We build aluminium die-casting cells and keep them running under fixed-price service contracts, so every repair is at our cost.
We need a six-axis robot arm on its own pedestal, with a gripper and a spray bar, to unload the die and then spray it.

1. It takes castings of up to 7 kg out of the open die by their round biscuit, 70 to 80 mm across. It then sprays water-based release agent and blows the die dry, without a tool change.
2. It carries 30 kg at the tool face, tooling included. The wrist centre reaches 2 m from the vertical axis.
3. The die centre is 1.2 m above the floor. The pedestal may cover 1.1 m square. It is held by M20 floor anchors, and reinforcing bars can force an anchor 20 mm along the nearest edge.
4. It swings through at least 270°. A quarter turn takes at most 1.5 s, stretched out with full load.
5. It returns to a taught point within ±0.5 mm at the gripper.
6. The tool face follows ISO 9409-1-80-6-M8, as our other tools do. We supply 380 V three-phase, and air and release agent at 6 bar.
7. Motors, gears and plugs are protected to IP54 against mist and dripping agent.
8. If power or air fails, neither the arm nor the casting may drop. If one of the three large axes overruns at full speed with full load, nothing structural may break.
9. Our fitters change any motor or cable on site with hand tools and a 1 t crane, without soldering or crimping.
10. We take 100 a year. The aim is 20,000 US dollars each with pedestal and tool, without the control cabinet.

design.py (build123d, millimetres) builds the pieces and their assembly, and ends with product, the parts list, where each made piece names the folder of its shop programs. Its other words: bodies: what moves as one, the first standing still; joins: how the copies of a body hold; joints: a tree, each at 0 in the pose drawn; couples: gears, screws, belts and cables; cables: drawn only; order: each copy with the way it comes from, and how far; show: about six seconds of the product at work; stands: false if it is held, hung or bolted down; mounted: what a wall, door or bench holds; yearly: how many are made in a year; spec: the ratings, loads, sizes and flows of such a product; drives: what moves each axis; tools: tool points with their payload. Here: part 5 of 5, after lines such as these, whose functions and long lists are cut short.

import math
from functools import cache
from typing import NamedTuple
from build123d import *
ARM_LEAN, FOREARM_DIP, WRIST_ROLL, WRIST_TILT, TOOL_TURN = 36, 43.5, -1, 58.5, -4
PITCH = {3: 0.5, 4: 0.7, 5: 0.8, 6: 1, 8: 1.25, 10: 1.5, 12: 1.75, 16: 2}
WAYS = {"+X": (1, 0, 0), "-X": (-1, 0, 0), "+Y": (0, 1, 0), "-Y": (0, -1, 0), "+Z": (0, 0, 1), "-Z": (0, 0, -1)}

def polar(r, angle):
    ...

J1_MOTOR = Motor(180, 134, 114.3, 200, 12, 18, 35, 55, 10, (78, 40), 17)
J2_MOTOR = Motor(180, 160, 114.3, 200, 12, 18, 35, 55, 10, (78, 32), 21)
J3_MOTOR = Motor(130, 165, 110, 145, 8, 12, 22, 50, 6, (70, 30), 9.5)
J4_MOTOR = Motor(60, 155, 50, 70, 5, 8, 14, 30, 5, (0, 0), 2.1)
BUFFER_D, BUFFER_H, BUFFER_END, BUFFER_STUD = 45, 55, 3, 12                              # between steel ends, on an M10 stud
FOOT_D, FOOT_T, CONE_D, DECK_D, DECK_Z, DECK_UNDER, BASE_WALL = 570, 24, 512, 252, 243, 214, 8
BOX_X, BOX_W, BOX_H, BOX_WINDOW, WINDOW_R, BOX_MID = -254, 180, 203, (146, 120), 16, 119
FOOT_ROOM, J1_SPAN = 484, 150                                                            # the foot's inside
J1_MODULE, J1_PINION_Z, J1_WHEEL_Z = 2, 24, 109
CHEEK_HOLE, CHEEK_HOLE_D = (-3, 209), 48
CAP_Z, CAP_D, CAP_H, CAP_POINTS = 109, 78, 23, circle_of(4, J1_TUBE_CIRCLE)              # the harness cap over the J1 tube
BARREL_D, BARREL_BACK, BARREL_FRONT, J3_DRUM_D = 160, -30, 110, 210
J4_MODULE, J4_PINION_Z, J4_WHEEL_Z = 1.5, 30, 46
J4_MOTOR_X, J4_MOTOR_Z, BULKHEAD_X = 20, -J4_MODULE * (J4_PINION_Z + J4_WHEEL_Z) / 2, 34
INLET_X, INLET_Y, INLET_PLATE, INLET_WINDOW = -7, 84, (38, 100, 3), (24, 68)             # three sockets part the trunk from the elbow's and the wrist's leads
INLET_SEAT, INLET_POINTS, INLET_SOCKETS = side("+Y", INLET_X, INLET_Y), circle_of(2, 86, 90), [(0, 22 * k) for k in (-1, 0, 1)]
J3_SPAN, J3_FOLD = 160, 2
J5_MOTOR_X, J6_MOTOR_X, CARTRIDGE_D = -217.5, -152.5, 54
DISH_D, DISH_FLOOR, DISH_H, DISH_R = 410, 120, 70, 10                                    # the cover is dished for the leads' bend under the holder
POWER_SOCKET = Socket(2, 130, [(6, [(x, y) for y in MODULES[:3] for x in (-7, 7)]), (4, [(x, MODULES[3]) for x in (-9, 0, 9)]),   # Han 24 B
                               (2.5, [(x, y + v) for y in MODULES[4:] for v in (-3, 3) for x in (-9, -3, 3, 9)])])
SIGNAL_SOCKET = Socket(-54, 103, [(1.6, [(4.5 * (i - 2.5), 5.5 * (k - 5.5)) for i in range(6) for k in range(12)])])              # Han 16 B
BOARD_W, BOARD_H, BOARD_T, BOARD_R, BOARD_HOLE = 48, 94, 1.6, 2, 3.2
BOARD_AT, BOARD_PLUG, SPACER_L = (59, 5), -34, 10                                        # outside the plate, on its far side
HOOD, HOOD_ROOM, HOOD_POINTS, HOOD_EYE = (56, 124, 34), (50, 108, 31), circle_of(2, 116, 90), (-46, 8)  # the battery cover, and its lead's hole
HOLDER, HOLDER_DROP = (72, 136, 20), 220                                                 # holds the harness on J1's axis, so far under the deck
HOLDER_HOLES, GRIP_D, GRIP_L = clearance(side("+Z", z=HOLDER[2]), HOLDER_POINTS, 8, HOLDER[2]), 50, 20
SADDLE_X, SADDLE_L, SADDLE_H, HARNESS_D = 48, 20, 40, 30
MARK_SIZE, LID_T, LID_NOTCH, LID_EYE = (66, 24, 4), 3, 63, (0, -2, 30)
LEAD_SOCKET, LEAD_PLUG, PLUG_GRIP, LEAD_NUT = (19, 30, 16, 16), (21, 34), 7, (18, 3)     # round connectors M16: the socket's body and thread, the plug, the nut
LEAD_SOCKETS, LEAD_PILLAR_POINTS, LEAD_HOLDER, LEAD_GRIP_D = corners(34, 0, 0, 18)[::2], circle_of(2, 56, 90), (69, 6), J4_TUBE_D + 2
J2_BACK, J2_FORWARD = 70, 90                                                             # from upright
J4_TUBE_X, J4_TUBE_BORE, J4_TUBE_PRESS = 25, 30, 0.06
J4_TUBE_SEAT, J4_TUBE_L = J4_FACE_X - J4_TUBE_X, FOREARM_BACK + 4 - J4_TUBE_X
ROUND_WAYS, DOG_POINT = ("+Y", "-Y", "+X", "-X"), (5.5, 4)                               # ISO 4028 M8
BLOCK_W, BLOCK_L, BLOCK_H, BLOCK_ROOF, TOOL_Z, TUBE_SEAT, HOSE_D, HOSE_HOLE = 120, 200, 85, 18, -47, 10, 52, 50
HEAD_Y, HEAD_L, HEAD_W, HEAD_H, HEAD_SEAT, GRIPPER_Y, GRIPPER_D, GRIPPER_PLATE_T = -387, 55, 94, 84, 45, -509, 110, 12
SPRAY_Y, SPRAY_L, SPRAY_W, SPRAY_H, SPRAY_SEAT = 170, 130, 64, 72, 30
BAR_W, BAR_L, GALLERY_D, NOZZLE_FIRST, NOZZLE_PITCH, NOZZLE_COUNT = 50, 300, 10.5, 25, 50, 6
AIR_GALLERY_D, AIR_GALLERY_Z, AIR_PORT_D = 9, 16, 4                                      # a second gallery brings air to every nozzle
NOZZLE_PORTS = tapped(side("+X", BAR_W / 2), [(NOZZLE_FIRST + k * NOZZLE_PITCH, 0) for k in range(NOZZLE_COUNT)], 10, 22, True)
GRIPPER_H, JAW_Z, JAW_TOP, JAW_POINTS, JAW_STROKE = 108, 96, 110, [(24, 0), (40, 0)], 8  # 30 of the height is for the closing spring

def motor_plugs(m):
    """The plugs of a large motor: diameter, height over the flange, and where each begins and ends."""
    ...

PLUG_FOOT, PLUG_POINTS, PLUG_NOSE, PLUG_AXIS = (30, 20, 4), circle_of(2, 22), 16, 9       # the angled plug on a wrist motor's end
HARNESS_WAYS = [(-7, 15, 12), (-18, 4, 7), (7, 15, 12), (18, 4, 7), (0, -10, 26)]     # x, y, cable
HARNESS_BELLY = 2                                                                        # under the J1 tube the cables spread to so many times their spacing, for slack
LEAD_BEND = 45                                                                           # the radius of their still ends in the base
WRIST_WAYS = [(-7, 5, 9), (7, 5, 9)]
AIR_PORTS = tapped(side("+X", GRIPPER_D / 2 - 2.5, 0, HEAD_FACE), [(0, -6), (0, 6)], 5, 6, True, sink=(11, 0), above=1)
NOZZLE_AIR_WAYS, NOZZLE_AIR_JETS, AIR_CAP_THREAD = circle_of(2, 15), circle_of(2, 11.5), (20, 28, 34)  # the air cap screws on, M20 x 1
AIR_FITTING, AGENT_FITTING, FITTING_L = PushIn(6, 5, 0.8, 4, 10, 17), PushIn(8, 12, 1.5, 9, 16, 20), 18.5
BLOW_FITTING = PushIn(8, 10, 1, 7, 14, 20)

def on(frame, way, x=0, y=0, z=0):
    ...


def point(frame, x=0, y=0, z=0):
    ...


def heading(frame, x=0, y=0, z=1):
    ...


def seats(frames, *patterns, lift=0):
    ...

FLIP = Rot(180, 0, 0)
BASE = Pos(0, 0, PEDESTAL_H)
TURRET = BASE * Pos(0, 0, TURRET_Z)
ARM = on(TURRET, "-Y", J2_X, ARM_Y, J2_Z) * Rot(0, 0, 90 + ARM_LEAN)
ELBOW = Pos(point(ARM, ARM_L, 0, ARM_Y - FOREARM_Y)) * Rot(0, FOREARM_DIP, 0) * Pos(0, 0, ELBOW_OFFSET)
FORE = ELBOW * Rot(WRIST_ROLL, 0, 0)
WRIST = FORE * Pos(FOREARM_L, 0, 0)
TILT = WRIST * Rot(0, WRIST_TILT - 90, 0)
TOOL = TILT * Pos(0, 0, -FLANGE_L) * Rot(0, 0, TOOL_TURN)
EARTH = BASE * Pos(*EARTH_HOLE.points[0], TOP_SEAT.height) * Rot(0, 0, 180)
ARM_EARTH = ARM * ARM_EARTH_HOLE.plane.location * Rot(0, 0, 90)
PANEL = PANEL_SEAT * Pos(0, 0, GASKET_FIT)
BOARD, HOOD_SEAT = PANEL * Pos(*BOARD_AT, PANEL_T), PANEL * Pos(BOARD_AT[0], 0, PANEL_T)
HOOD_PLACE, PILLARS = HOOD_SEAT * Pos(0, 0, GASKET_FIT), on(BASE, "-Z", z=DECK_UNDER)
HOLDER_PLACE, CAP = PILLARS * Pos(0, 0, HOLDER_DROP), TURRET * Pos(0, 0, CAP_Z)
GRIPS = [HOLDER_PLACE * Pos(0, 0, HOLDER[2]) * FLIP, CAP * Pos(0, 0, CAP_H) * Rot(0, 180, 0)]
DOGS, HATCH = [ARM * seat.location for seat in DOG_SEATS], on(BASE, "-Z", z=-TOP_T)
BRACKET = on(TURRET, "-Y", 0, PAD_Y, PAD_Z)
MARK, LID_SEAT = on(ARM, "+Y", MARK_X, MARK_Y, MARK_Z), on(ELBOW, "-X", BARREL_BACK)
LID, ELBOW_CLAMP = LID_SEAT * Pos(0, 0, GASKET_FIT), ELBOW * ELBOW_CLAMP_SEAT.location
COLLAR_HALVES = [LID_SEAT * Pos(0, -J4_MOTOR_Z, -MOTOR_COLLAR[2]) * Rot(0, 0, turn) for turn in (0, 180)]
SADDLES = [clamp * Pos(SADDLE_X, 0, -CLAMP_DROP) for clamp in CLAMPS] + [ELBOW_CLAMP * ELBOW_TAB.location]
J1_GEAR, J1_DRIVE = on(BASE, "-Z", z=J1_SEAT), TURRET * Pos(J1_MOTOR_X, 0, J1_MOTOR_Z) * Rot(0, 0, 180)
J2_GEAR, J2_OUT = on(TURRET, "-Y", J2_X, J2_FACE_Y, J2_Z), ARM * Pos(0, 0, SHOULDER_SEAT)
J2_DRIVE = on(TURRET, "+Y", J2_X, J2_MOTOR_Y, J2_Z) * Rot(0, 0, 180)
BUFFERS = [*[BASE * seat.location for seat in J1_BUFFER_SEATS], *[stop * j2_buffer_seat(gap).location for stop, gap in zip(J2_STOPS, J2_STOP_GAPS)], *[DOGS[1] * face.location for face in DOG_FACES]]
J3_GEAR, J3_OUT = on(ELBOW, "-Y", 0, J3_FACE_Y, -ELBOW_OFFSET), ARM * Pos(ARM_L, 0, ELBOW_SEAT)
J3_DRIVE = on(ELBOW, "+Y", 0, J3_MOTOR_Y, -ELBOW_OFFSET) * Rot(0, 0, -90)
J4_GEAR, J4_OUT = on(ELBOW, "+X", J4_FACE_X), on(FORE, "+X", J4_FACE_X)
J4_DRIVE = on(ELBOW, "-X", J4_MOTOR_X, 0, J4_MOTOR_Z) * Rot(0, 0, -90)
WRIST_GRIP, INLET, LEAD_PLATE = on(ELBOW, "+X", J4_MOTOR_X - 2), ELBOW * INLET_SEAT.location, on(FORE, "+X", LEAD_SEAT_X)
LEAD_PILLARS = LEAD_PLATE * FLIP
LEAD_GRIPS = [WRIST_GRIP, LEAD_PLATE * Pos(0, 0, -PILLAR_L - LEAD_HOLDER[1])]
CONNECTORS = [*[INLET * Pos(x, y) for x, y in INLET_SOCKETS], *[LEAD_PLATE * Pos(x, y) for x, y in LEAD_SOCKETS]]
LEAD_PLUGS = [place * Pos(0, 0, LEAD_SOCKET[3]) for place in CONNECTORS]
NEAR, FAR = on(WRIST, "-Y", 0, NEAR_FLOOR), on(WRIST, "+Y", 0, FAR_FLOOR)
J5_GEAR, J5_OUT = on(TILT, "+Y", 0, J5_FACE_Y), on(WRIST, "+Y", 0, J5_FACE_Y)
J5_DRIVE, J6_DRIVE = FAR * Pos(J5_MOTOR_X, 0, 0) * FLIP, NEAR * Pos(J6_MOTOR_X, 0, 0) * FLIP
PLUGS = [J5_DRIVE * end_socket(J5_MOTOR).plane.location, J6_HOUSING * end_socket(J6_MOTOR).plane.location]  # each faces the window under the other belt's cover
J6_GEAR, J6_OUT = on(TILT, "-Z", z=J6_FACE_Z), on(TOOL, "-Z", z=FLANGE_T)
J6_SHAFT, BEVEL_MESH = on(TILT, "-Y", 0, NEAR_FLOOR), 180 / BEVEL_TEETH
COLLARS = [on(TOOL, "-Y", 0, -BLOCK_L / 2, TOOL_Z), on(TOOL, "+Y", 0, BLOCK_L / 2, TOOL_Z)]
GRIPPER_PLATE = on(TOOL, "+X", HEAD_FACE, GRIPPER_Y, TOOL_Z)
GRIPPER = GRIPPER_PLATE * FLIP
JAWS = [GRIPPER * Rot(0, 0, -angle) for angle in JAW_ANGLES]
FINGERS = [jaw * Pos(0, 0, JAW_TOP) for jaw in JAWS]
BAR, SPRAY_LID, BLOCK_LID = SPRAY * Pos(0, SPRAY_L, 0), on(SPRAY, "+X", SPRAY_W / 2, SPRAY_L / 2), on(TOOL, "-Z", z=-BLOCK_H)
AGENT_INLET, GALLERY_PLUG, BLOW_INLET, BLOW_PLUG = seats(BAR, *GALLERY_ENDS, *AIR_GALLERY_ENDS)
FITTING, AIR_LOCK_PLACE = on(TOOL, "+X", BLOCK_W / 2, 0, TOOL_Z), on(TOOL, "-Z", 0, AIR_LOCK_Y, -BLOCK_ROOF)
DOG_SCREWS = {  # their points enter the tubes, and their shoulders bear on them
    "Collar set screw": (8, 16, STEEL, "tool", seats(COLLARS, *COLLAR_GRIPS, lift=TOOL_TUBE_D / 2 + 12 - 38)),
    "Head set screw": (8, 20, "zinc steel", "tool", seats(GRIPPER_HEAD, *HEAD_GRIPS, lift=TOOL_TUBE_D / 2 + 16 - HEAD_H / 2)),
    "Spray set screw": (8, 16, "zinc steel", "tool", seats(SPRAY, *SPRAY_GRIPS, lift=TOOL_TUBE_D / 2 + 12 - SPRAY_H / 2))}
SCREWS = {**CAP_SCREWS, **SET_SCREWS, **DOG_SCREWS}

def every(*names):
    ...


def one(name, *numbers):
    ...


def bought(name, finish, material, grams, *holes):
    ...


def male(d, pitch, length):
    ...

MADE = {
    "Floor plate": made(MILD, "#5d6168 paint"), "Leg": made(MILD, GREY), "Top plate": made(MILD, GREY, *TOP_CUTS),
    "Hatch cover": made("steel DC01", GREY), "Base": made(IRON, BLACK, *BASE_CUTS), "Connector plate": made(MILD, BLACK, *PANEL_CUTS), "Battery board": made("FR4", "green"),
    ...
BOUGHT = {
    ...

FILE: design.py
    **{name: {**bought(f"dog point set screw ISO 4028 M{m}x{length}", finish, "steel", 0.27 * length), "threads": [male(m, PITCH[m], length - DOG_POINT[1])]}
       for name, (m, length, finish, _, _) in DOG_SCREWS.items()}}
COUNTS = {**{name: len(row[4]) for name, row in SCREWS.items()}, "Leg": 4, "Foot washer": 16, "Foot nut": 8, "Board spacer": 4, "Nozzle body": NOZZLE_COUNT, "Nozzle cap": NOZZLE_COUNT, "Gripper jaw": 3, "Finger": 3,
          **dict.fromkeys(("Air fitting", "J1 main bearing", "J2 main bearing", "J3 main bearing", "Cable clamp", "Cover gasket", "Wrist cover", "Bearing cartridge", "Motor plate", "Tube collar",
                           "Holder pillar", "J1 stop pin", "J2 stop pin", "Stop dog", "J4 input bearing", "J6 input bearing", "Pulley shaft seal", "Motor plug", "Motor collar",
                           "Shaft bearing outer", "Pulley bearing outer", "Wrist lead grip", "Lead pillar"), 2)}


def motor(axis):
    return [f"{axis} {part}" for part in ("motor housing", "motor stator", "brake", "encoder")]


def belt_shaft(k):
    return [f"{name}-{k}" for name in ("Pulley shaft", "Circlip", "Driven pulley", "Driven pulley screw", "Shaft bearing inner", "Pulley bearing inner")] + one("Shaft key", k, k + 2)


def connectors(*numbers):
    return [copy for name in ("Lead socket", "Socket nut", "Lead plug") for copy in one(name, *numbers)]


def finger(k):
    return [f"{name}-{k}" for name in ("Gripper jaw", "Finger", "Grip pad", "Pad block", "Pad screw")] + [f"Finger screw-{2 * k - 1}", f"Finger screw-{2 * k}"]


BODIES = {
    "base": every("Floor plate", "Leg", "Top plate", "Foot dowel", "Foot diamond pin", "Base", "Foot washer", "Connector gasket", "Connector plate", "Base socket", "Board spacer", "Battery board", "J1 cable tube", "J1 reducer carrier",
                  "J1 tube O-ring", "J1 tube grommet", "Foot nut", "Signal socket", "Battery grommet", "Battery gasket", "Battery cover", "Holder pillar", "Harness holder", "Hatch gasket", "Hatch cover")
    + one("Earth lug", 1) + one("Harness grip", 1) + one("End buffer", 1, 2),
    "turret": every("Turret", "J1 reducer case", "J1 main bearing", "J1 case O-ring", "J1 wheel bearing outer", "J1 shaft seal", *motor("J1"), "J1 motor O-ring", "Valve bracket",
                    "J2 reducer case", "J2 main bearing", "J2 case O-ring", *motor("J2"), "J2 motor O-ring", "Harness cap", "J1 stop pin", "J1 stop dog", "J2 rear stop", "J2 front stop", "J2 stop pin")
    + one("Harness grip", 2) + one("End buffer", 3, 4),
    "J1 input": every("J1 reducer input", "J1 gear wheel", "J1 wheel bearing inner"), "J1 rotor": every("J1 motor rotor", "J1 pinion"),
    "upper arm": every("Upper arm", "J2 reducer carrier", "J2 output O-ring", "J3 reducer carrier", "J3 output O-ring", "Cable clamp", "Zero plate", "Stop dog")
    + one("Earth lug", 2) + one("Cable saddle", 1, 2) + one("End buffer", 5, 6),
    "J2 rotor": every("J2 motor rotor", "J2 input gear"),
    "elbow": every("Elbow housing", "J3 reducer case", "J3 main bearing", "J3 case O-ring", *motor("J3"), "J3 motor O-ring", *motor("J4"), "J4 circular spline", "J4 crossed roller bearing",
                   "J4 case O-ring", "J4 motor O-ring", "J4 shaft seal", "Elbow lid", "Elbow socket plate", "Lid grommet", "Lid gasket", "Motor collar", "Elbow clamp")
    + one("Cable saddle", 3) + one("J4 input bearing", 1) + one("Wrist lead grip", 1) + connectors(1, 2, 3),
    "J3 rotor": every("J3 motor rotor", "J3 input gear"), "J4 input": every("J4 wave generator", "J4 gear wheel"), "J4 rotor": every("J4 motor rotor", "J4 pinion"),
    "forearm": every("Forearm", "J4 flexspline", "J4 output ring", "J4 cable tube", "Wrist body", "Cover gasket", "Wrist cover", "Bearing cartridge", "Shaft bearing outer", "Pulley bearing outer", "Motor plate",
                     "J5 belt", "J6 belt", *motor("J5"), *motor("J6"), "J5 flexspline", "J4 output O-ring", "J5 output O-ring", "Tilt bearing inner", "Wrist dowel", "Pulley shaft seal", "Motor plug",
                     "J4 tube liner", "Wrist socket plate", "Lead pillar", "Lead holder") + one("J4 input bearing", 2) + one("Wrist lead grip", 2) + connectors(4, 5),
    "J5 input": every("J5 wave generator") + belt_shaft(1), "J5 rotor": ["J5 motor rotor-1", "Motor pulley-1", "Pulley screw-1"],
    "tilt": every("Tilting housing", "J5 circular spline", "J5 crossed roller bearing", "J5 case O-ring", "Tilt bearing outer", "J6 circular spline", "J6 crossed roller bearing", "J6 case O-ring",
                  "J6 input bearing", "Tilt shaft seal"),
    "J6 input": ["J6 wave generator-1", "Bevel gear-2", "Bevel screw-2"], "J6 shaft": belt_shaft(2) + ["Bevel gear-1", "Bevel shim-1", "Bevel screw-1"], "J6 rotor": ["J6 motor rotor-1", "Motor pulley-2", "Pulley screw-2"],
    "tool": every("Tool flange", "J6 flexspline", "Tool dowel", "Tool block", "Block lid", "Hose fitting", "Fitting nut", "Tube collar", "Gripper tube", "Spray tube", "Gripper head", "Gripper plate",
                  "Gripper body", "Air fitting", "Air lock", "Spray box", "Spray lid", "Nozzle bar", "Agent fitting", "Gallery plug", "Spray air fitting", "Air gallery plug", "Nozzle body", "Nozzle cap"),
    **{f"jaw {k}": finger(k) for k in (1, 2, 3)}}
for screw_name, row in SCREWS.items():
    if row[3]:
        BODIES[row[3]] += every(screw_name)


def hinge(name, parent, child, frame, span=None):
    return {"name": name, "type": "hinge", "on": parent, "moves": child, "at": point(frame), "axis": heading(frame), **({"range": span} if span else {})}


def spinner(name, parent, frame):
    return hinge(name, parent, name, frame)


def drive(axis, rated, peak, speed, **more):
    return {"joint": axis, "by": [f"{axis} motor stator-1", f"{axis} motor rotor-1"], "rated": rated, "peak": peak, "speed": speed, "brake": True, **more}


def reduces(follower, axis, ratio, a, b):
    return {"follows": follower, "drive": axis, "ratio": ratio, "between": [f"{axis} {a}-1", f"{axis} {b}-1"], "unit": True}


def run(d, finish, *stations):
    """A cable through (body, frame, x, y, z) stations; a sixth item gives its heading there, in that frame."""
    places = [Vector(point(*s[1:5])) for s in stations]
    aims = [heading(s[1], *s[5]) if len(s) > 5 else [round(v, 3) for v in ((places[min(k + 1, len(places) - 1)] - places[k]).normalized() + (places[k] - places[max(k - 1, 0)]).normalized() if 0 < k < len(places) - 1
            else places[min(k + 1, len(places) - 1)] - places[max(k - 1, 0)]).normalized()] for k, s in enumerate(stations)]
    return {"d": d, "finish": finish, "through": [[s[0], list(p), a] for s, p, a in zip(stations, places, aims)]}


def along(body, frame, *points):
    return [(body, frame, *p) for p in points]


X, Y, Z, BACK, NEARER, DOWN = WAYS["+X"], WAYS["+Y"], WAYS["+Z"], WAYS["-X"], WAYS["-Y"], WAYS["-Z"]
WORLD, SLEEVE, LEAD_BLACK, LEAD_GREEN, AIR_TUBE, AGENT_TUBE = Pos(), "#8f9cb0 rubber", "black rubber", "#1f7a45 rubber", "#1f5fc4 plastic", "#e4e6ea plastic"


def contact(socket, y, z):
    """A lead's end on the back of a socket."""
    return "base", BASE, BOX_X + 12, socket.at + y, BOX_MID + z, X


def riser(way):
    """From the grip in the holder to the grip on the turret. Both lie on J1's axis, so the whole length between them takes its twist."""
    x, y, _ = HARNESS_WAYS[way]
    return [*along("base", GRIPS[0], (x, y, -4, Z), (x, y, GRIP_L, Z)),
            *along("base", BASE, (HARNESS_BELLY * x, HARNESS_BELLY * y, DECK_UNDER - HOLDER_DROP / 2, Z), (0.85 * x, 0.85 * y, DECK_UNDER - 12, Z)),
            *along("turret", CAP, (x, y, CAP_H - GRIP_L, Z), (x, y, CAP_H + 4, Z))]


def tail(start, way, r=LEAD_BEND, fan=0):
    """A lead's still end, from its contact down into the hatch cover and up to the lower grip. Its bight has the radius r, and fans out by an angle to pass its neighbours."""
    knee = BASE * Pos(start[2:5]) * Pos(0, 0, -LEAD_BEND)
    bight = GRIPS[0] * Pos(riser(way)[0][2:5]) * Rot(0, 0, fan) * Pos(-r, 0, 0)
    return [start, ("base", knee * Rot(0, 60, 0), 0, 0, LEAD_BEND, X), *[("base", bight * Rot(0, angle, 0), r, 0, 0, Z) for angle in (135, 90, 45)]]


def torsion_run(*cable):
    return {**run(*cable), "name": "torsion-rated robot cable, PUR sheath, +/-360 degrees a metre"}


def plug_end(body, frame, m, which, way):
    """Where a lead leaves a large motor's angled plug, sideways."""
    d, z, _, x = motor_plugs(m)[which]
    return body, frame, x - 14, way * 0.46 * d, z, (0, -way, 0)


def far_hole(x, z):
    return [("turret", TURRET, CHEEK_HOLE[0] + x, y, CHEEK_HOLE[1] + z, Y) for y in (88, 116)]


def coil(finish, radius, turns, shift, z):
    """Loose tubing that runs from the hose's end into a coil on the floor plate."""
    loops = [("base", WORLD, -40 + shift * math.sin(k) + (p := polar(radius - 2 * k, 60 + 60 * k))[0], -110 + shift * math.cos(1.3 * k) + p[1], z + 0.5 * k) for k in range(6 * turns)]
    return run(8, finish, ("base", WORLD, 152, -90, z + 24, (-0.2, 1, 0)), *loops)


def socket_end(body, k, way=DOWN):
    return body, CONNECTORS[k], 0, 0, -LEAD_SOCKET[1], way


def lead_plug_end(body, k, way=Z):
    return body, LEAD_PLUGS[k], 0, 0, LEAD_PLUG[1] - PLUG_GRIP, way


def wrist_lead(way, inlet):
    y, z, d = WRIST_WAYS[way]
    return run(d, LEAD_BLACK, socket_end("elbow", inlet), *along("elbow", ELBOW, (INLET_X - 6, y + 22, z + 8 * way, (0.2, -1, 0)), (J4_MOTOR_X - 6, y, z, X), (J4_TUBE_X + 8, y, z, X)),
               *along("forearm", FORE, (J4_TUBE_X + J4_TUBE_L + 8, y, z, X), (400, y, -12, X)), *along("forearm", LEAD_GRIPS[1], (y, z, -6, Z), (y, z, LEAD_HOLDER[1], Z)), socket_end("forearm", 3 + way, Z))


def tool_line(d, finish, x, z, end):
    """From the hose fitting through the tool block and along one of its tubes."""
    way = Y if end > 0 else NEARER
    return run(d, finish, *along("tool", TOOL, *[(BLOCK_W / 2 + u, 9 * way[1] + x, TOOL_Z + min(z, 10), BACK) for u in (14, -18)], (x, 50 * way[1], TOOL_Z + z, way), (x, end, TOOL_Z + z, way)))


ELBOW_SADDLE = along("elbow", SADDLES[2], *[(x, 0, -HARNESS_D / 2, BACK) for x in (13, -13)])
POWER_TAIL, SIGNAL_TAIL = tail(contact(POWER_SOCKET, -8, -14), 4, fan=10), tail(contact(SIGNAL_SOCKET, 6, 0), 4)
TRUNK_END = ("elbow", ELBOW, INLET_X + 40, 160, 10, (-1, -0.3, -0.2))
SHOULDER_LOOP = [*along("turret", TURRET, (CHEEK_HOLE[0], -85, CHEEK_HOLE[1] - 2, (0.2, -1, -0.1)), (52, -156, 156), (150, -152, 122), (245, -148, 122)),
                 *along("upper arm", ARM, (-120, 12, 98), (0, 0, 100, X), (116, 0, 101, X))]

# Supply: the cabinet (380 V three-phase, 10 kVA) holds the six drives and the two-channel stop circuit, which cuts their torque and the brake rail.
# Motor rails, 220 V from one drive each, peak: J1 40 A, J2 45 A, J3 27 A, J4 and J5 11 A, J6 8 A. Brake rail: 24 V, 4 A in all, one output of each drive.
# Encoder rail: 5 V, 0.2 A each, from its drive; with the cabinet off, 3.6 V from the battery board, which is wired to the signal socket.
# Its cell is changed yearly with the cabinet on, under its own cover outside the connector plate.
# Base socket: J1 and J2 on the six 70 A contacts, J3 on the three 40 A, J4 to J6 on nine of the 16 A, earth on the frame.
# Signal socket: 24 contacts for the encoders, 6 for their shields, 12 for the brakes and 12 for the thermal protectors, of 72.
# J1 and J2: a power lead (4 x 4 mm2 and the brake pair) and an encoder lead each. J3 to J6: the arm trunk in its grey sleeves, which the saddles squeeze;
# then two such leads for J3, and one each for J4 to J6 with power, brake, thermal protector and encoder cores. All are torsion cable, 360 degrees a metre.
# Every lead is a finished part. The trunk ends in J3's plugs and in three plugs on the elbow, and is laid from the base, plugs first, before its split grips go in.
# The lower grip is closed through the hatch, with J1 at zero and the cables bellied out over it; under it the trunk parts into its two tails.
# From the elbow's sockets one lead goes out through the lid to J4, and two through the lined J4 tube to sockets in the forearm, where the wrist's own leads plug in.
# Fuses are in the cabinet, and on the battery board. Earth: a stud each for the pedestal and the upper arm; turret, elbow and wrist through their motors' earth cores.
# Gripper air and spray air (6 bar), the reed switches (24 V) and the release agent (6 bar, 5.5 l/min) come through the tool hose from the cell's valves, which are left out.
# Spray air atomises the agent, and alone blows the die dry; each nozzle's check valve shuts at 0.5 bar, far over the 0.03 bar of a tilted gallery.
# The gripper's two tubes pass the air lock, which keeps the jaws shut on the casting if the hose loses pressure.
# When that air has leaked away, the gripper's spring holds on: 3 x 150 N x 0.5 against the 69 N of 7 kg.
# The corrugated hose and the fabric sleeves are drawn smooth, and the tubes inside the hose are left out
CABLES = [
    torsion_run(12, LEAD_BLACK, *tail(contact(POWER_SOCKET, -6, 30), 0, 40), *riser(0), *far_hole(-11, -8), *along("turret", TURRET, (-60, 162, 210), (-160, 150, 235), (-270, 110, 250)), plug_end("turret", J1_DRIVE, J1_MOTOR, 0, -1)),
    torsion_run(7, LEAD_GREEN, *tail(contact(SIGNAL_SOCKET, 10, 20), 1, 30), *riser(1), *far_hole(-11, 9), *along("turret", TURRET, (-50, 152, 236), (-130, 135, 285), (-225, 85, 315)), plug_end("turret", J1_DRIVE, J1_MOTOR, 1, -1)),
    torsion_run(12, LEAD_BLACK, *tail(contact(POWER_SOCKET, 6, 8), 2, fan=-20), *riser(2), *far_hole(11, -8), ("turret", TURRET, 40, 200, 205), plug_end("turret", J2_DRIVE, J2_MOTOR, 0, -1)),
    torsion_run(7, LEAD_GREEN, *tail(contact(SIGNAL_SOCKET, 10, -20), 3, 50, 40), *riser(3), *far_hole(11, 9), ("turret", TURRET, 10, 190, 215), ("turret", TURRET, 70, 290, 225), plug_end("turret", J2_DRIVE, J2_MOTOR, 1, -1)),
    run(42, SLEEVE, *along("turret", TURRET, *[(CHEEK_HOLE[0], y, CHEEK_HOLE[1], Y) for y in (78, 126)])),  # guards those four in the far cheek

    run(2, LEAD_GREEN, ("base", BOARD, 0, BOARD_PLUG, SPACER_L + BOARD_T + 8, Z), *along("base", HOOD_SEAT, *[(0, HOOD_EYE[0], z, DOWN) for z in (18, -20)]),  # a flat cable
        *along("base", BASE, (BOX_X + 40, 0, BOX_MID + 54, NEARER), (BOX_X + 40, -36, BOX_MID + 54, NEARER), (BOX_X + 12, SIGNAL_SOCKET.at, BOX_MID + 30, BACK))),
    run(13, LEAD_BLACK, *POWER_TAIL, riser(4)[0]), run(10, LEAD_GREEN, *SIGNAL_TAIL, riser(4)[0]),  # the trunk's two tails
    torsion_run(HARNESS_WAYS[4][2], LEAD_BLACK, *riser(4), SHOULDER_LOOP[0]), run(36, SLEEVE, *SHOULDER_LOOP),
    run(HARNESS_D - 1, SLEEVE, *along("upper arm", ARM, (116, 0, 101, X), (142, 0, 101, X), (400, 0, 80, X), (700, 0, 93, X), (728, 0, 93, X))),
    run(36, SLEEVE, *along("upper arm", ARM, (728, 0, 93, X), (772, -40, 122), (758, -104, 112), (690, -124, 62)),
        *along("elbow", ELBOW, (150, -110, -100), (186, -45, -150), (196, 30, -205), (160, 104, -182)), ELBOW_SADDLE[0]),
    run(HARNESS_D - 1, SLEEVE, *ELBOW_SADDLE, ("elbow", ELBOW, 88, 172, 2), TRUNK_END),
    *[run(9, LEAD_BLACK, TRUNK_END, lead_plug_end("elbow", k, DOWN)) for k in range(len(INLET_SOCKETS))],
    run(12, LEAD_BLACK, *ELBOW_SADDLE, *along("elbow", ELBOW, (86, 156, -18), (48, 146, -36)), plug_end("elbow", J3_DRIVE, J3_MOTOR, 0, 1)),
    run(7, LEAD_GREEN, *ELBOW_SADDLE, *along("elbow", ELBOW, (90, 202, -24), (62, 220, -50), (46, 216, -90)), plug_end("elbow", J3_DRIVE, J3_MOTOR, 1, 1)),
    run(8, LEAD_BLACK, socket_end("elbow", 2), *along("elbow", ELBOW, (INLET_X - 6, 22, -10), (BARREL_BACK - 4, 0, -LID_EYE[1], BACK), (J4_MOTOR_X + 76 - J4_MOTOR.length, 0, -4, BACK))),
    wrist_lead(0, 1), wrist_lead(1, 0),
    run(24, SLEEVE, *along("forearm", FORE, (J4_TUBE_X + J4_TUBE_L + 8, 0, 5, X), (400, 0, -12, X)), ("forearm", LEAD_GRIPS[1], 0, 5, -6, Z)),  # keeps both off the casting
    run(9, LEAD_BLACK, lead_plug_end("forearm", 3), *along("forearm", WRIST, (J5_MOTOR_X - 32, -17, 38, (1, 0, 0.4)), (J5_MOTOR_X, -41, 43, NEARER)), ("forearm", PLUGS[0], 0, PLUG_NOSE, PLUG_AXIS, NEARER)),
    run(9, LEAD_BLACK, lead_plug_end("forearm", 4), *along("forearm", WRIST, (J5_MOTOR_X - 32, 20, 38), (J5_MOTOR_X - 4, 44, 43), (J6_MOTOR_X - 27, 66, 43, X)), ("forearm", PLUGS[1], 0, PLUG_NOSE, PLUG_AXIS, NEARER)),
    run(6, "green-yellow plastic", contact(POWER_SOCKET, 0, -50), ("base", BASE, BOX_X + 44, 20, 60), ("base", EARTH, -10, -56, 24), ("base", EARTH, 0, -20, 3.5, Y)),
    run(5, "green-yellow plastic", *POWER_TAIL, *riser(4), *SHOULDER_LOOP, *along("upper arm", ARM, (146, 0, 101, X), (172, 0, 78, DOWN), (140, 0, 52)), ("upper arm", ARM_EARTH, 0, -20, 3.5, Y)),  # a core of the trunk
    tool_line(5, LEAD_BLACK, 0, -12, GRIPPER_Y + GRIPPER_D / 2 - 4),
    *[tool_line(AIR_FITTING.tube, AIR_TUBE, x, 0, GRIPPER_Y + AIR_PORTS.plane.origin.X + 5) for _, x in AIR_PORTS.points],
    tool_line(AGENT_FITTING.tube, AGENT_TUBE, 0, 0, SPRAY_Y + SPRAY_L - 5), tool_line(BLOW_FITTING.tube, AIR_TUBE, 0, AIR_GALLERY_Z, SPRAY_Y + SPRAY_L - 5),
    run(HOSE_D, "#15171c rubber", ("tool", FITTING, 0, 0, 16, Z), *along("base", WORLD, (775, 20, 815), (840, 15, 675), (866, -5, 514), (852, -50, 351), (789, -134, 199), (670, -235, 92), (520, -310, 48),
        (328, -385, 42), (120, -445, 42), (-80, -500, 42), (-215, -480, 52), (-311, -446, 101), (-369, -367, 186), (-387, -241, 255), (-372, -100, 272), (-296, -20, 262), (-280, 30, 175), (-368, 20, 78),
        (-456, -80, 42), (-450, -250, 42), (-357, -375, 42), (-214, -404, 42), (-64, -384, 42), (80, -305, 42), (148, -200, 44), (152, -90, 52))),
    coil(AIR_TUBE, 150, 2, 10, 20), coil(AGENT_TUBE, 172, 3, 8, 20), coil(AIR_TUBE, 112, 1, 14, 28)]


def put(copies, frame=None, travel=60, way=Z):
    return {"put": copies, **({"from": heading(frame, *way), "travel": travel} if frame else {})}


def fasten(name, first=1, last=None, travel=0):
    """The steps that drive in the screws of that name, one for each way that they point."""
    _, length, _, _, places = SCREWS[name]
    ways = {}
    for k in range(first, (last or len(places)) + 1):
        ways.setdefault(tuple(heading(places[k - 1])), []).append(f"{name}-{k}")
    return [{"put": copies, "from": list(way), "travel": travel or length + 2} for way, copies in ways.items()]


def fasten_singly(name):
    return [step for k in range(1, COUNTS[name] + 1) for step in fasten(name, k, k)]


def group(name, *steps):
    return {"group": name, "steps": list(steps)}


def stretched(name):
    """A rubber ring is stretched or folded into its seat."""
    return {"put": every(name), "in_place": "opened"}


def buffers(*numbers):
    return [put(one("End buffer", k), BUFFERS[k - 1], BUFFER_STUD + 2) for k in numbers]


def panel_sockets(plate, *numbers):
    return [put(one("Lead socket", *numbers), plate, 20, DOWN), put(one("Socket nut", *numbers), plate, 20)]


def whole_motor(axis):
    return put(every(*motor(axis), f"{axis} motor rotor"))


def cycloidal_unit(axis, *source):
    return [put(every(f"{axis} reducer case", f"{axis} reducer carrier", f"{axis} main bearing", *source)), stretched(f"{axis} case O-ring")]


def geared_motor(axis, frame):
    return group(f"{axis} motor", whole_motor(axis), put(every(f"{axis} motor O-ring"), frame, 70, DOWN), put(every(f"{axis} input gear"), frame, 60, DOWN), *fasten(f"{axis} gear screw", travel=120))


def strain_wave_unit(axis, *more):
    return [put(every(*[f"{axis} {part}" for part in ("circular spline", "flexspline", "crossed roller bearing", "wave generator", *more)])), stretched(f"{axis} case O-ring")]


def cartridge(k, frame, shaft, *shim):
    race = lambda name: [f"{name} bearing inner-{k}", f"{name} bearing outer-{k}"]
    return [group(f"pulley shaft {k}", put(one("Pulley shaft", k)), put(race("Pulley"), frame, 80, DOWN)),
            put(one("Bearing cartridge", k)), put(one("Pulley shaft seal", k), frame, 30, DOWN), put([f"@pulley shaft {k}"], frame, 80), put(race("Shaft"), frame, 40, DOWN),
            {"put": one("Circlip", k), "in_place": "opened"}, *shim, put(one("Shaft key", k, k + 2), shaft, 10, X), put(one("Driven pulley", k), frame, 25), *fasten("Driven pulley screw", k, k, 20)]


def belt_motor(k, axis, frame):
    return [group(f"{axis} motor", whole_motor(axis), put(one("Motor plate", k), frame, 40), *fasten(f"{axis} motor screw"), put(one("Motor pulley", k), frame, 35), *fasten("Pulley screw", k, k)),
            put([f"@{axis} motor"], frame, 190), *fasten("Motor plate screw", 4 * k - 3, 4 * k)]


def belt_and_cover(k, axis, frame):
    """The belt is slipped on, then tensioned in the plate's slots."""
    return [{"put": one(f"{axis} belt", 1), "in_place": "wound"}, put(one("Cover gasket", k), frame, 30), put(one("Wrist cover", k), frame, 30)]


def finger_steps(k):
    return [put(one("Grip pad", k), FINGERS[k - 1], 50), put(one("Pad block", k), FINGERS[k - 1], 10, X), *fasten("Pad screw", k, k)]


ORDER = [
    put(every("Floor plate")), put(every("Leg"), BASE), put(every("Top plate"), BASE), put(every("Foot dowel", "Foot diamond pin"), BASE, 20), put(one("Earth lug", 1), BASE, 10), *fasten("Earth screw"),
    group("J1 reducer", *cycloidal_unit("J1", "J1 reducer input"), put(every("J1 gear wheel"), BASE, 10), *fasten("J1 wheel screw"),
          put(every("J1 wheel bearing inner", "J1 wheel bearing outer"), BASE, 15), put(every("J1 stop pin"), BASE, 100),
          put(every("J1 stop dog"), BASE, 30, DOWN), *fasten("J1 dog screw")),
    group("J1 tube", put(every("J1 cable tube")), stretched("J1 tube O-ring")),
    group("foot", put(every("Turret")), put(every("J1 shaft seal"), BASE, 110, DOWN),
          put(["@J1 reducer"], BASE, 100, DOWN), *fasten("J1 case screw"), put(every("Base"), BASE, 30, DOWN), *fasten("J1 output screw"), put(["@J1 tube"], BASE, 430, DOWN), *fasten("J1 tube screw"),
          put(every("J1 tube grommet"), BASE, 240, DOWN), {"put": every("Harness cap"), "path": [[0, 0, 70], [-130, 0, 0], [0, 0, 100]]},
          *fasten("Harness cap screw"), put(one("Harness grip", 2), BASE, 30),
          *buffers(1, 2), *fasten("J1 drain plug")),
    put(["@foot"], BASE, 30), put(every("Foot washer")[:8], BASE, 10), *fasten("Foot bolt"), put(every("Foot washer")[8:], BASE, 30, DOWN), put(every("Foot nut"), BASE, 30, DOWN),
    group("J1 motor", whole_motor("J1"), put(every("J1 motor O-ring"), J1_DRIVE, 70, DOWN), put(every("J1 pinion"), J1_DRIVE, 60, DOWN), *fasten("J1 pinion screw")),
    put(["@J1 motor"], J1_DRIVE, 260), *fasten("J1 motor screw"), *fasten("J1 grease plug"), *fasten("J1 deck plug"),
    group("J2 reducer", *cycloidal_unit("J2"), put(every("J2 output O-ring"), J2_OUT, 10)), put(["@J2 reducer"], J2_GEAR, 260), *fasten("J2 case screw"),
    *[step for k, name in enumerate(("J2 rear stop", "J2 front stop"), 1) for step in (
        group(name, put(every(name)), put(one("J2 stop pin", k), J2_GEAR, 25, DOWN), *buffers(k + 2)), put([f"@{name}"], J2_GEAR, 110))],
    *fasten("J2 stop screw"), *fasten("J2 grease plug", travel=70),
    geared_motor("J2", J2_DRIVE), put(["@J2 motor"], J2_DRIVE, 150), *fasten("J2 motor screw"),
    group("upper arm", put(every("Upper arm")), put(every("Zero plate"), MARK, 10), *fasten("Zero plate screw"),
          put(one("Earth lug", 2), ARM, 100), *fasten("Arm earth screw", travel=100), *fasten("Blanking screw", travel=60),
          put(every("Stop dog"), DOGS[0], 15), *fasten("Dog screw"), *buffers(5, 6)),
    put(["@upper arm"], ARM, 60), *fasten("J2 output screw"), *fasten("J2 output bolt"), *fasten("J2 outlet plug", travel=100),
    group("J3 reducer", *cycloidal_unit("J3"), put(every("J3 output O-ring"), J3_OUT, 10)), geared_motor("J3", J3_DRIVE),
    group("J4 reducer", *strain_wave_unit("J4", "input bearing"), put(every("J4 output O-ring"), J4_OUT, 10), put(every("J4 gear wheel"), J4_GEAR, 10, DOWN), *fasten("J4 wheel screw")),
    group("J4 motor", whole_motor("J4"), put(every("J4 motor O-ring"), J4_DRIVE, 40, DOWN), put(every("J4 pinion"), J4_DRIVE, 35, DOWN), *fasten("J4 pinion screw")),
    group("elbow", put(every("Elbow housing")), put(["@J3 reducer"], J3_GEAR, 120), *fasten("J3 case screw"), put(["@J3 motor"], J3_DRIVE, 130), *fasten("J3 motor screw"), *fasten("J3 grease plug"),
          put(every("J4 shaft seal"), J4_GEAR, 90), put(["@J4 reducer"], J4_GEAR, 90), *fasten("J4 case screw"), put(["@J4 motor"], J4_DRIVE, 100), *fasten("J4 motor screw"),
          put(one("Wrist lead grip", 1), WRIST_GRIP, 70, DOWN),
          group("elbow sockets", put(every("Elbow socket plate")), *panel_sockets(INLET, 1, 2, 3)), put(["@elbow sockets"], INLET, 40), *fasten("Elbow socket screw"),
          *[{"put": one("Motor collar", k), "path": [[20 * v for v in heading(half)], [60 * v for v in heading(half, *X)]]} for k, half in enumerate(COLLAR_HALVES, 1)],
          put(every("Lid gasket"), ELBOW, 120), put(every("Elbow lid"), ELBOW, 120), stretched("Lid grommet"), *fasten("Elbow lid screw"),
          *fasten("J4 grease plug"), *fasten("Barrel plug")),
    put(["@elbow"], ARM, 120, DOWN), *fasten("J3 output screw"),
    group("J4 ring", put(every("J4 output ring")), put(every("J4 cable tube"), J4_OUT, 160)), put(["@J4 ring"], J4_OUT, 140), *fasten("J4 output screw"),
    put(every("J4 tube liner"), J4_OUT, 160), put(every("Forearm"), J4_OUT, 20), *fasten_singly("Forearm screw"),
    group("lead holder", put(every("Lead holder")), put(one("Wrist lead grip", 2), LEAD_PILLARS, 20)),
    group("wrist sockets", put(every("Wrist socket plate")), *panel_sockets(LEAD_PLATE, 4, 5), put(every("Lead pillar"), LEAD_PILLARS, 8), put(["@lead holder"], LEAD_PILLARS, 10), *fasten("Lead holder screw")),
    put(["@wrist sockets"], LEAD_PLATE, 110), *fasten("Wrist socket screw"),
    group("J6 reducer", *strain_wave_unit("J6", "input bearing"), put(one("Bevel gear", 2), TILT, 30), *fasten("Bevel screw", 2, 2)), group("J5 reducer", *strain_wave_unit("J5"), put(every("J5 output O-ring"), J5_OUT, 10)),
    group("tilting unit", put(every("Tilting housing")), put(every("Tilt bearing inner", "Tilt bearing outer"), TILT, 30, NEARER), put(every("Tilt shaft seal"), TILT, 15, NEARER),
          put(["@J6 reducer"], J6_GEAR, 110), *fasten("J6 case screw"), put(["@J5 reducer"], J5_GEAR, 45), *fasten("J5 case screw"), *fasten("Wrist grease plug"), *fasten("Snout screw")),
    group("J5 cartridge", *cartridge(1, FAR, FAR)), group("J6 cartridge", *cartridge(2, NEAR, J6_SHAFT, put(every("Bevel shim"), NEAR, 30, DOWN)), put(one("Bevel gear", 1), NEAR, 30, DOWN), *fasten("Bevel screw", 1, 1)),
    group("wrist", put(every("Wrist body")), put(every("Wrist dowel"), WRIST, 12, BACK), put(["@tilting unit"], WRIST, 200, X), put(["@J5 cartridge"], FAR, 80), *fasten("J5 output screw"),
          *fasten("J5 end screw", travel=140), put(["@J6 cartridge"], NEAR, 85), *fasten("Cartridge screw"),
          *belt_motor(1, "J5", FAR), *belt_motor(2, "J6", NEAR), *[put(one("Motor plug", k), PLUGS[k - 1], 70) for k in (1, 2)], *fasten("Plug screw"),
          *belt_and_cover(1, "J5", FAR), *belt_and_cover(2, "J6", NEAR), *fasten("Cover screw"), put(every("Tool flange"), J6_OUT, 10), *fasten("Flange screw")),
    put(one("Lead plug", 4, 5), LEAD_PLATE, 10), put(["@wrist"], J4_OUT, 40), *fasten_singly("Wrist screw"), put(one("Lead plug", 1, 2, 3), INLET, 10),
    *[step for k in (1, 2) for step in (group(f"clamp {k}", put(one("Cable clamp", k)), put(one("Cable saddle", k), ARM, 10, DOWN), *fasten("Thread-locked saddle screw", 2 * k - 1, 2 * k)), put([f"@clamp {k}"], ARM, 70))],
    group("clamp 3", put(every("Elbow clamp")), put(one("Cable saddle", 3), ELBOW_CLAMP, 10, X), *fasten("Thread-locked elbow saddle screw")), put(["@clamp 3"], ELBOW, 70, Y), *fasten("Thread-locked elbow clamp screw"),
    *fasten("Thread-locked clamp screw"), put(every("Valve bracket"), BRACKET, 20), *fasten("Thread-locked bracket screw"),
    group("holder", put(every("Harness holder")), put(one("Harness grip", 1), PILLARS, 30)),
    put(every("Holder pillar"), PILLARS, HOLDER_DROP + 30), put(["@holder"], PILLARS, 20), *fasten("Holder screw"),
    group("connector plate", put(every("Connector plate")), put(every("Base socket", "Signal socket"), PANEL, 30), *fasten("Socket screw"), stretched("Battery grommet"),
          put(every("Board spacer"), BOARD, 8), put(every("Battery board"), BOARD, 10), *fasten("Board screw")),
    put(every("Connector gasket"), PANEL, 10), put(["@connector plate"], PANEL, 110), *fasten("Connector plate screw"),
    put(every("Battery gasket"), PANEL, 40), put(every("Battery cover"), PANEL, 40), *fasten("Battery cover screw"),
    *[{"put": every(name), "path": [[0, 0, -DISH_H - 10], [0, -750, 0]]} for name in ("Hatch gasket", "Hatch cover", "Hatch screw")],
    group("gripper", put(every("Gripper body", "Gripper jaw")), put(every("Air fitting"), GRIPPER, 10, X), put(every("Finger"), GRIPPER, 20), *fasten("Finger screw", travel=70), *[step for k in (1, 2, 3) for step in finger_steps(k)],
          put(every("Gripper plate"), GRIPPER_PLATE, 10), *fasten("Gripper screw"),
          put(every("Gripper head"), GRIPPER_PLATE, 70, X), *fasten("Gripper plate screw")),
    group("nozzle", put(every("Nozzle bar")), put(every("Nozzle body"), BAR, 15, X), put(every("Nozzle cap"), BAR, 10, X), put(every("Gallery plug", "Air gallery plug"), GALLERY_PLUG, 12),
          put(every("Agent fitting", "Spray air fitting"), AGENT_INLET, 12),
          put(every("Spray box"), BAR, 25, NEARER), *fasten("Nozzle bar screw"),
          put(every("Spray lid"), SPRAY_LID, 10), *fasten("Spray lid screw")),
    group("tool", put(every("Tool block")), put(every("Tool dowel"), TOOL, 12), put(every("Hose fitting"), FITTING, 30), {"put": every("Fitting nut"), "path": [[-30 * v for v in heading(FITTING)], [70 * v for v in heading(BLOCK_LID)]]},
          put(every("Air lock"), BLOCK_LID, 70), *fasten("Air lock screw"),
          *[put(one("Tube collar", k), COLLARS[k - 1], 10) for k in (1, 2)], *fasten("Collar screw"), put(every("Gripper tube"), COLLARS[0], 40), put(every("Spray tube"), COLLARS[1], 40), *fasten("Collar set screw"),
          put(["@gripper"], COLLARS[0], 60), *fasten("Head set screw"), put(["@nozzle"], COLLARS[1], 40), *fasten("Spray set screw")),
    put(["@tool"], TOOL, 15, DOWN), *fasten("Tool screw", travel=BLOCK_H + 30), put(every("Block lid"), BLOCK_LID, 10), *fasten("Block lid screw")]

J4_SPAN, J5_SPAN = 180, 120
JAWS_AT = lambda travel: {f"jaw {k}": travel for k in (1, 2, 3)}
product = {
    "name": "Six-axis die-casting robot arm on a pedestal",
    "yearly": 100,
    "pieces": {**{name: {"folder": name.lower().replace(" ", "_"), **piece} for name, piece in MADE.items()}, **BOUGHT},
    "bodies": BODIES,
    "joins": [
        *[[leg, plate, "weld"] for leg in every("Leg") for plate in ("Floor plate-1", "Top plate-1")],  # MAG fillet welds
        *[[dowel, "Top plate-1", "press"] for dowel in every("Foot dowel", "Foot diamond pin")], ["Tool dowel-1", "Tool block-1", "press"],
        ["Wrist dowel-1", "Wrist body-1", "press"], *[[pin, "J1 reducer case-1", "press"] for pin in every("J1 stop pin")],
        ["J2 stop pin-1", "J2 rear stop-1", "press"], ["J2 stop pin-2", "J2 front stop-1", "press"],
        ["J1 wheel bearing inner-1", "J1 gear wheel-1", "press"], ["Tilt bearing outer-1", "Tilting housing-1", "press"],  # their other rings slide
        ["Tilt shaft seal-1", "Tilting housing-1", "press"], *[[f"Pulley shaft seal-{k}", f"Bearing cartridge-{k}", "press"] for k in (1, 2)],
        *[[f"{name} bearing outer-{k}", f"Bearing cartridge-{k}", "glue"] for name in ("Shaft", "Pulley") for k in (1, 2)],  # a sliding fit, with retaining compound
        *[[f"{name} bearing inner-{k}", f"Pulley shaft-{k}", "press"] for name in ("Shaft", "Pulley") for k in (1, 2)],
        ["J1 shaft seal-1", "Turret-1", "press"], ["J4 shaft seal-1", "Elbow housing-1", "press"], ["J4 tube liner-1", "J4 cable tube-1", "press"],
        ["Harness grip-1", "Harness holder-1", "press"], ["Harness grip-2", "Harness cap-1", "press"],
        ["J1 tube grommet-1", "J1 cable tube-1", "press"], ["Wrist lead grip-1", "Elbow housing-1", "press"], ["Wrist lead grip-2", "Lead holder-1", "press"],
        ["J4 cable tube-1", "J4 output ring-1", "press"],
        *[[half, "Elbow housing-1", "glue"] for half in every("Motor collar")],  # bedded in sealant
        # Heat-resistant epoxy fills the play round the tool's tubes; the dog points set their angle and keep them in
        ["Gripper tube-1", "Tube collar-1", "glue"], ["Gripper tube-1", "Gripper head-1", "glue"], ["Spray tube-1", "Tube collar-2", "glue"], ["Spray tube-1", "Spray box-1", "glue"]],
    "joints": [
        hinge("J1", "base", "turret", TURRET, [-J1_SPAN, J1_SPAN]),  # J1 to J3 meet a buffered stop just past each end; the wrist's axes end in the controller
        hinge("J2", "turret", "upper arm", ARM * FLIP, [ARM_LEAN - J2_BACK, ARM_LEAN + J2_FORWARD]),
        hinge("J3", "upper arm", "elbow", J3_OUT * FLIP, [J3_FOLD - J3_SPAN, J3_FOLD]),
        hinge("J4", "elbow", "forearm", J4_GEAR, [-J4_SPAN - WRIST_ROLL, J4_SPAN - WRIST_ROLL]),
        hinge("J5", "forearm", "tilt", on(WRIST, "+Y"), [-J5_SPAN - WRIST_TILT, J5_SPAN - WRIST_TILT]),
        hinge("J6", "tilt", "tool", J6_GEAR, [-360, 360]),
        spinner("J1 input", "turret", TURRET), spinner("J1 rotor", "turret", J1_DRIVE), spinner("J2 rotor", "turret", J2_DRIVE), spinner("J3 rotor", "elbow", J3_DRIVE),
        spinner("J4 input", "elbow", J4_GEAR), spinner("J4 rotor", "elbow", J4_DRIVE * FLIP), spinner("J5 input", "forearm", FAR), spinner("J5 rotor", "forearm", J5_DRIVE * FLIP),
        # The J6 shaft runs in the wrist body, on the J5 axis: when J5 tilts, the J6 motor turns along to keep the tool still. It is listed on the tilt
        spinner("J6 input", "tilt", J6_GEAR), spinner("J6 shaft", "tilt", J6_SHAFT), spinner("J6 rotor", "forearm", J6_DRIVE * FLIP),
        *[{"name": f"jaw {k}", "type": "slide", "on": "tool", "moves": f"jaw {k}", "at": point(jaw, 30, 0, JAW_Z), "axis": heading(jaw, *X), "range": [-JAW_STROKE, 0]} for k, jaw in enumerate(JAWS, 1)]],
    "couples": [
        reduces("J1 input", "J1", 35, "reducer input", "reducer carrier"),
        {"follows": "J1 rotor", "drive": "J1 input", "ratio": -J1_WHEEL_Z / J1_PINION_Z, "between": ["J1 pinion-1", "J1 gear wheel-1"]},
        reduces("J2 rotor", "J2", 161, "input gear", "reducer carrier"), reduces("J3 rotor", "J3", -141, "input gear", "reducer carrier"),
        reduces("J4 input", "J4", -50, "wave generator", "flexspline"),
        {"follows": "J4 rotor", "drive": "J4 input", "ratio": -J4_WHEEL_Z / J4_PINION_Z, "between": ["J4 pinion-1", "J4 gear wheel-1"]},
        reduces("J5 input", "J5", 81, "wave generator", "circular spline"),
        {"follows": "J5 rotor", "drive": "J5 input", "between": ["Motor pulley-1", "Driven pulley-1"], "belt": "J5 belt-1"},
        reduces("J6 input", "J6", -50, "wave generator", "flexspline"),
        {"follows": "J6 shaft", "drive": "J6 input", "ratio": -1, "between": ["Bevel gear-1", "Bevel gear-2"]},
        {"follows": "J6 rotor", "drive": "J6 shaft", "between": ["Motor pulley-2", "Driven pulley-2"], "belt": "J6 belt-1"}],
    "drives": [  # motor torque x ratio x efficiency (0.8 on J1 to J3, 0.65 to 0.75 in the wrist); peaks stay within three times that, and within the reducers' limits
        drive("J1", 1800, 4500, 102), drive("J2", 2150, 5400, 103), drive("J3", 860, 2150, 123), drive("J4", 105, 320, 245), drive("J5", 130, 300, 270), drive("J6", 50, 125, 337, **{"with": "J5"}),
        # One piston closes all three jaws together, on a biscuit of 70 to 80 mm; they are listed one by one
        *[{"joint": f"jaw {k}", "by": ["Gripper body-1", f"Gripper jaw-{k}"], "rated": 500, "peak": 500, "speed": 50} for k in (1, 2, 3)]],
    "tools": [{"on": "Tool flange-1", "at": point(TOOL), "payload_kg": 30}],  # the 13 kg tool is part of it; J6 holds a casting of 7 kg out at the gripper
    "cables": CABLES,
    "order": ORDER,
    "show": [
        {"move": {"J2": 50, "J3": -55, "J5": -20, "J1": 25}, "seconds": 1.6}, {"move": JAWS_AT(-JAW_STROKE), "seconds": 0.4},
        {"move": {"J2": 25, "J3": -60, "J1": -35, "J4": 35, "J6": 40}, "seconds": 1.4}, {"move": {"J4": -30, "J5": -60, "J6": -50}, "seconds": 1.1},
        {"move": JAWS_AT(0), "seconds": 0.3}, {"move": dict.fromkeys(("J1", "J2", "J3", "J4", "J5", "J6"), 0), "seconds": 1.5}],
    "stands": False,
    "mounted": ["Floor plate-1"],
    "spec": {"grams": 500000, "volts": 380, "ip": 54, "mates": [["Tool flange-1", "PCD 80"]],
             "flows": [{"of": "water", "bar": 6, "in": point(AGENT_INLET, z=AGENT_FITTING.length - 2), "out": point(nozzle, z=40), "bore": 4} for nozzle in seats(BAR, NOZZLE_PORTS)]
             + [{"of": "air", "bar": 6, "in": point(BLOW_INLET, z=BLOW_FITTING.length - 2), "out": point(nozzle, *NOZZLE_AIR_JETS[0], 40), "bore": 1.5} for nozzle in seats(BAR, NOZZLE_PORTS)]}}
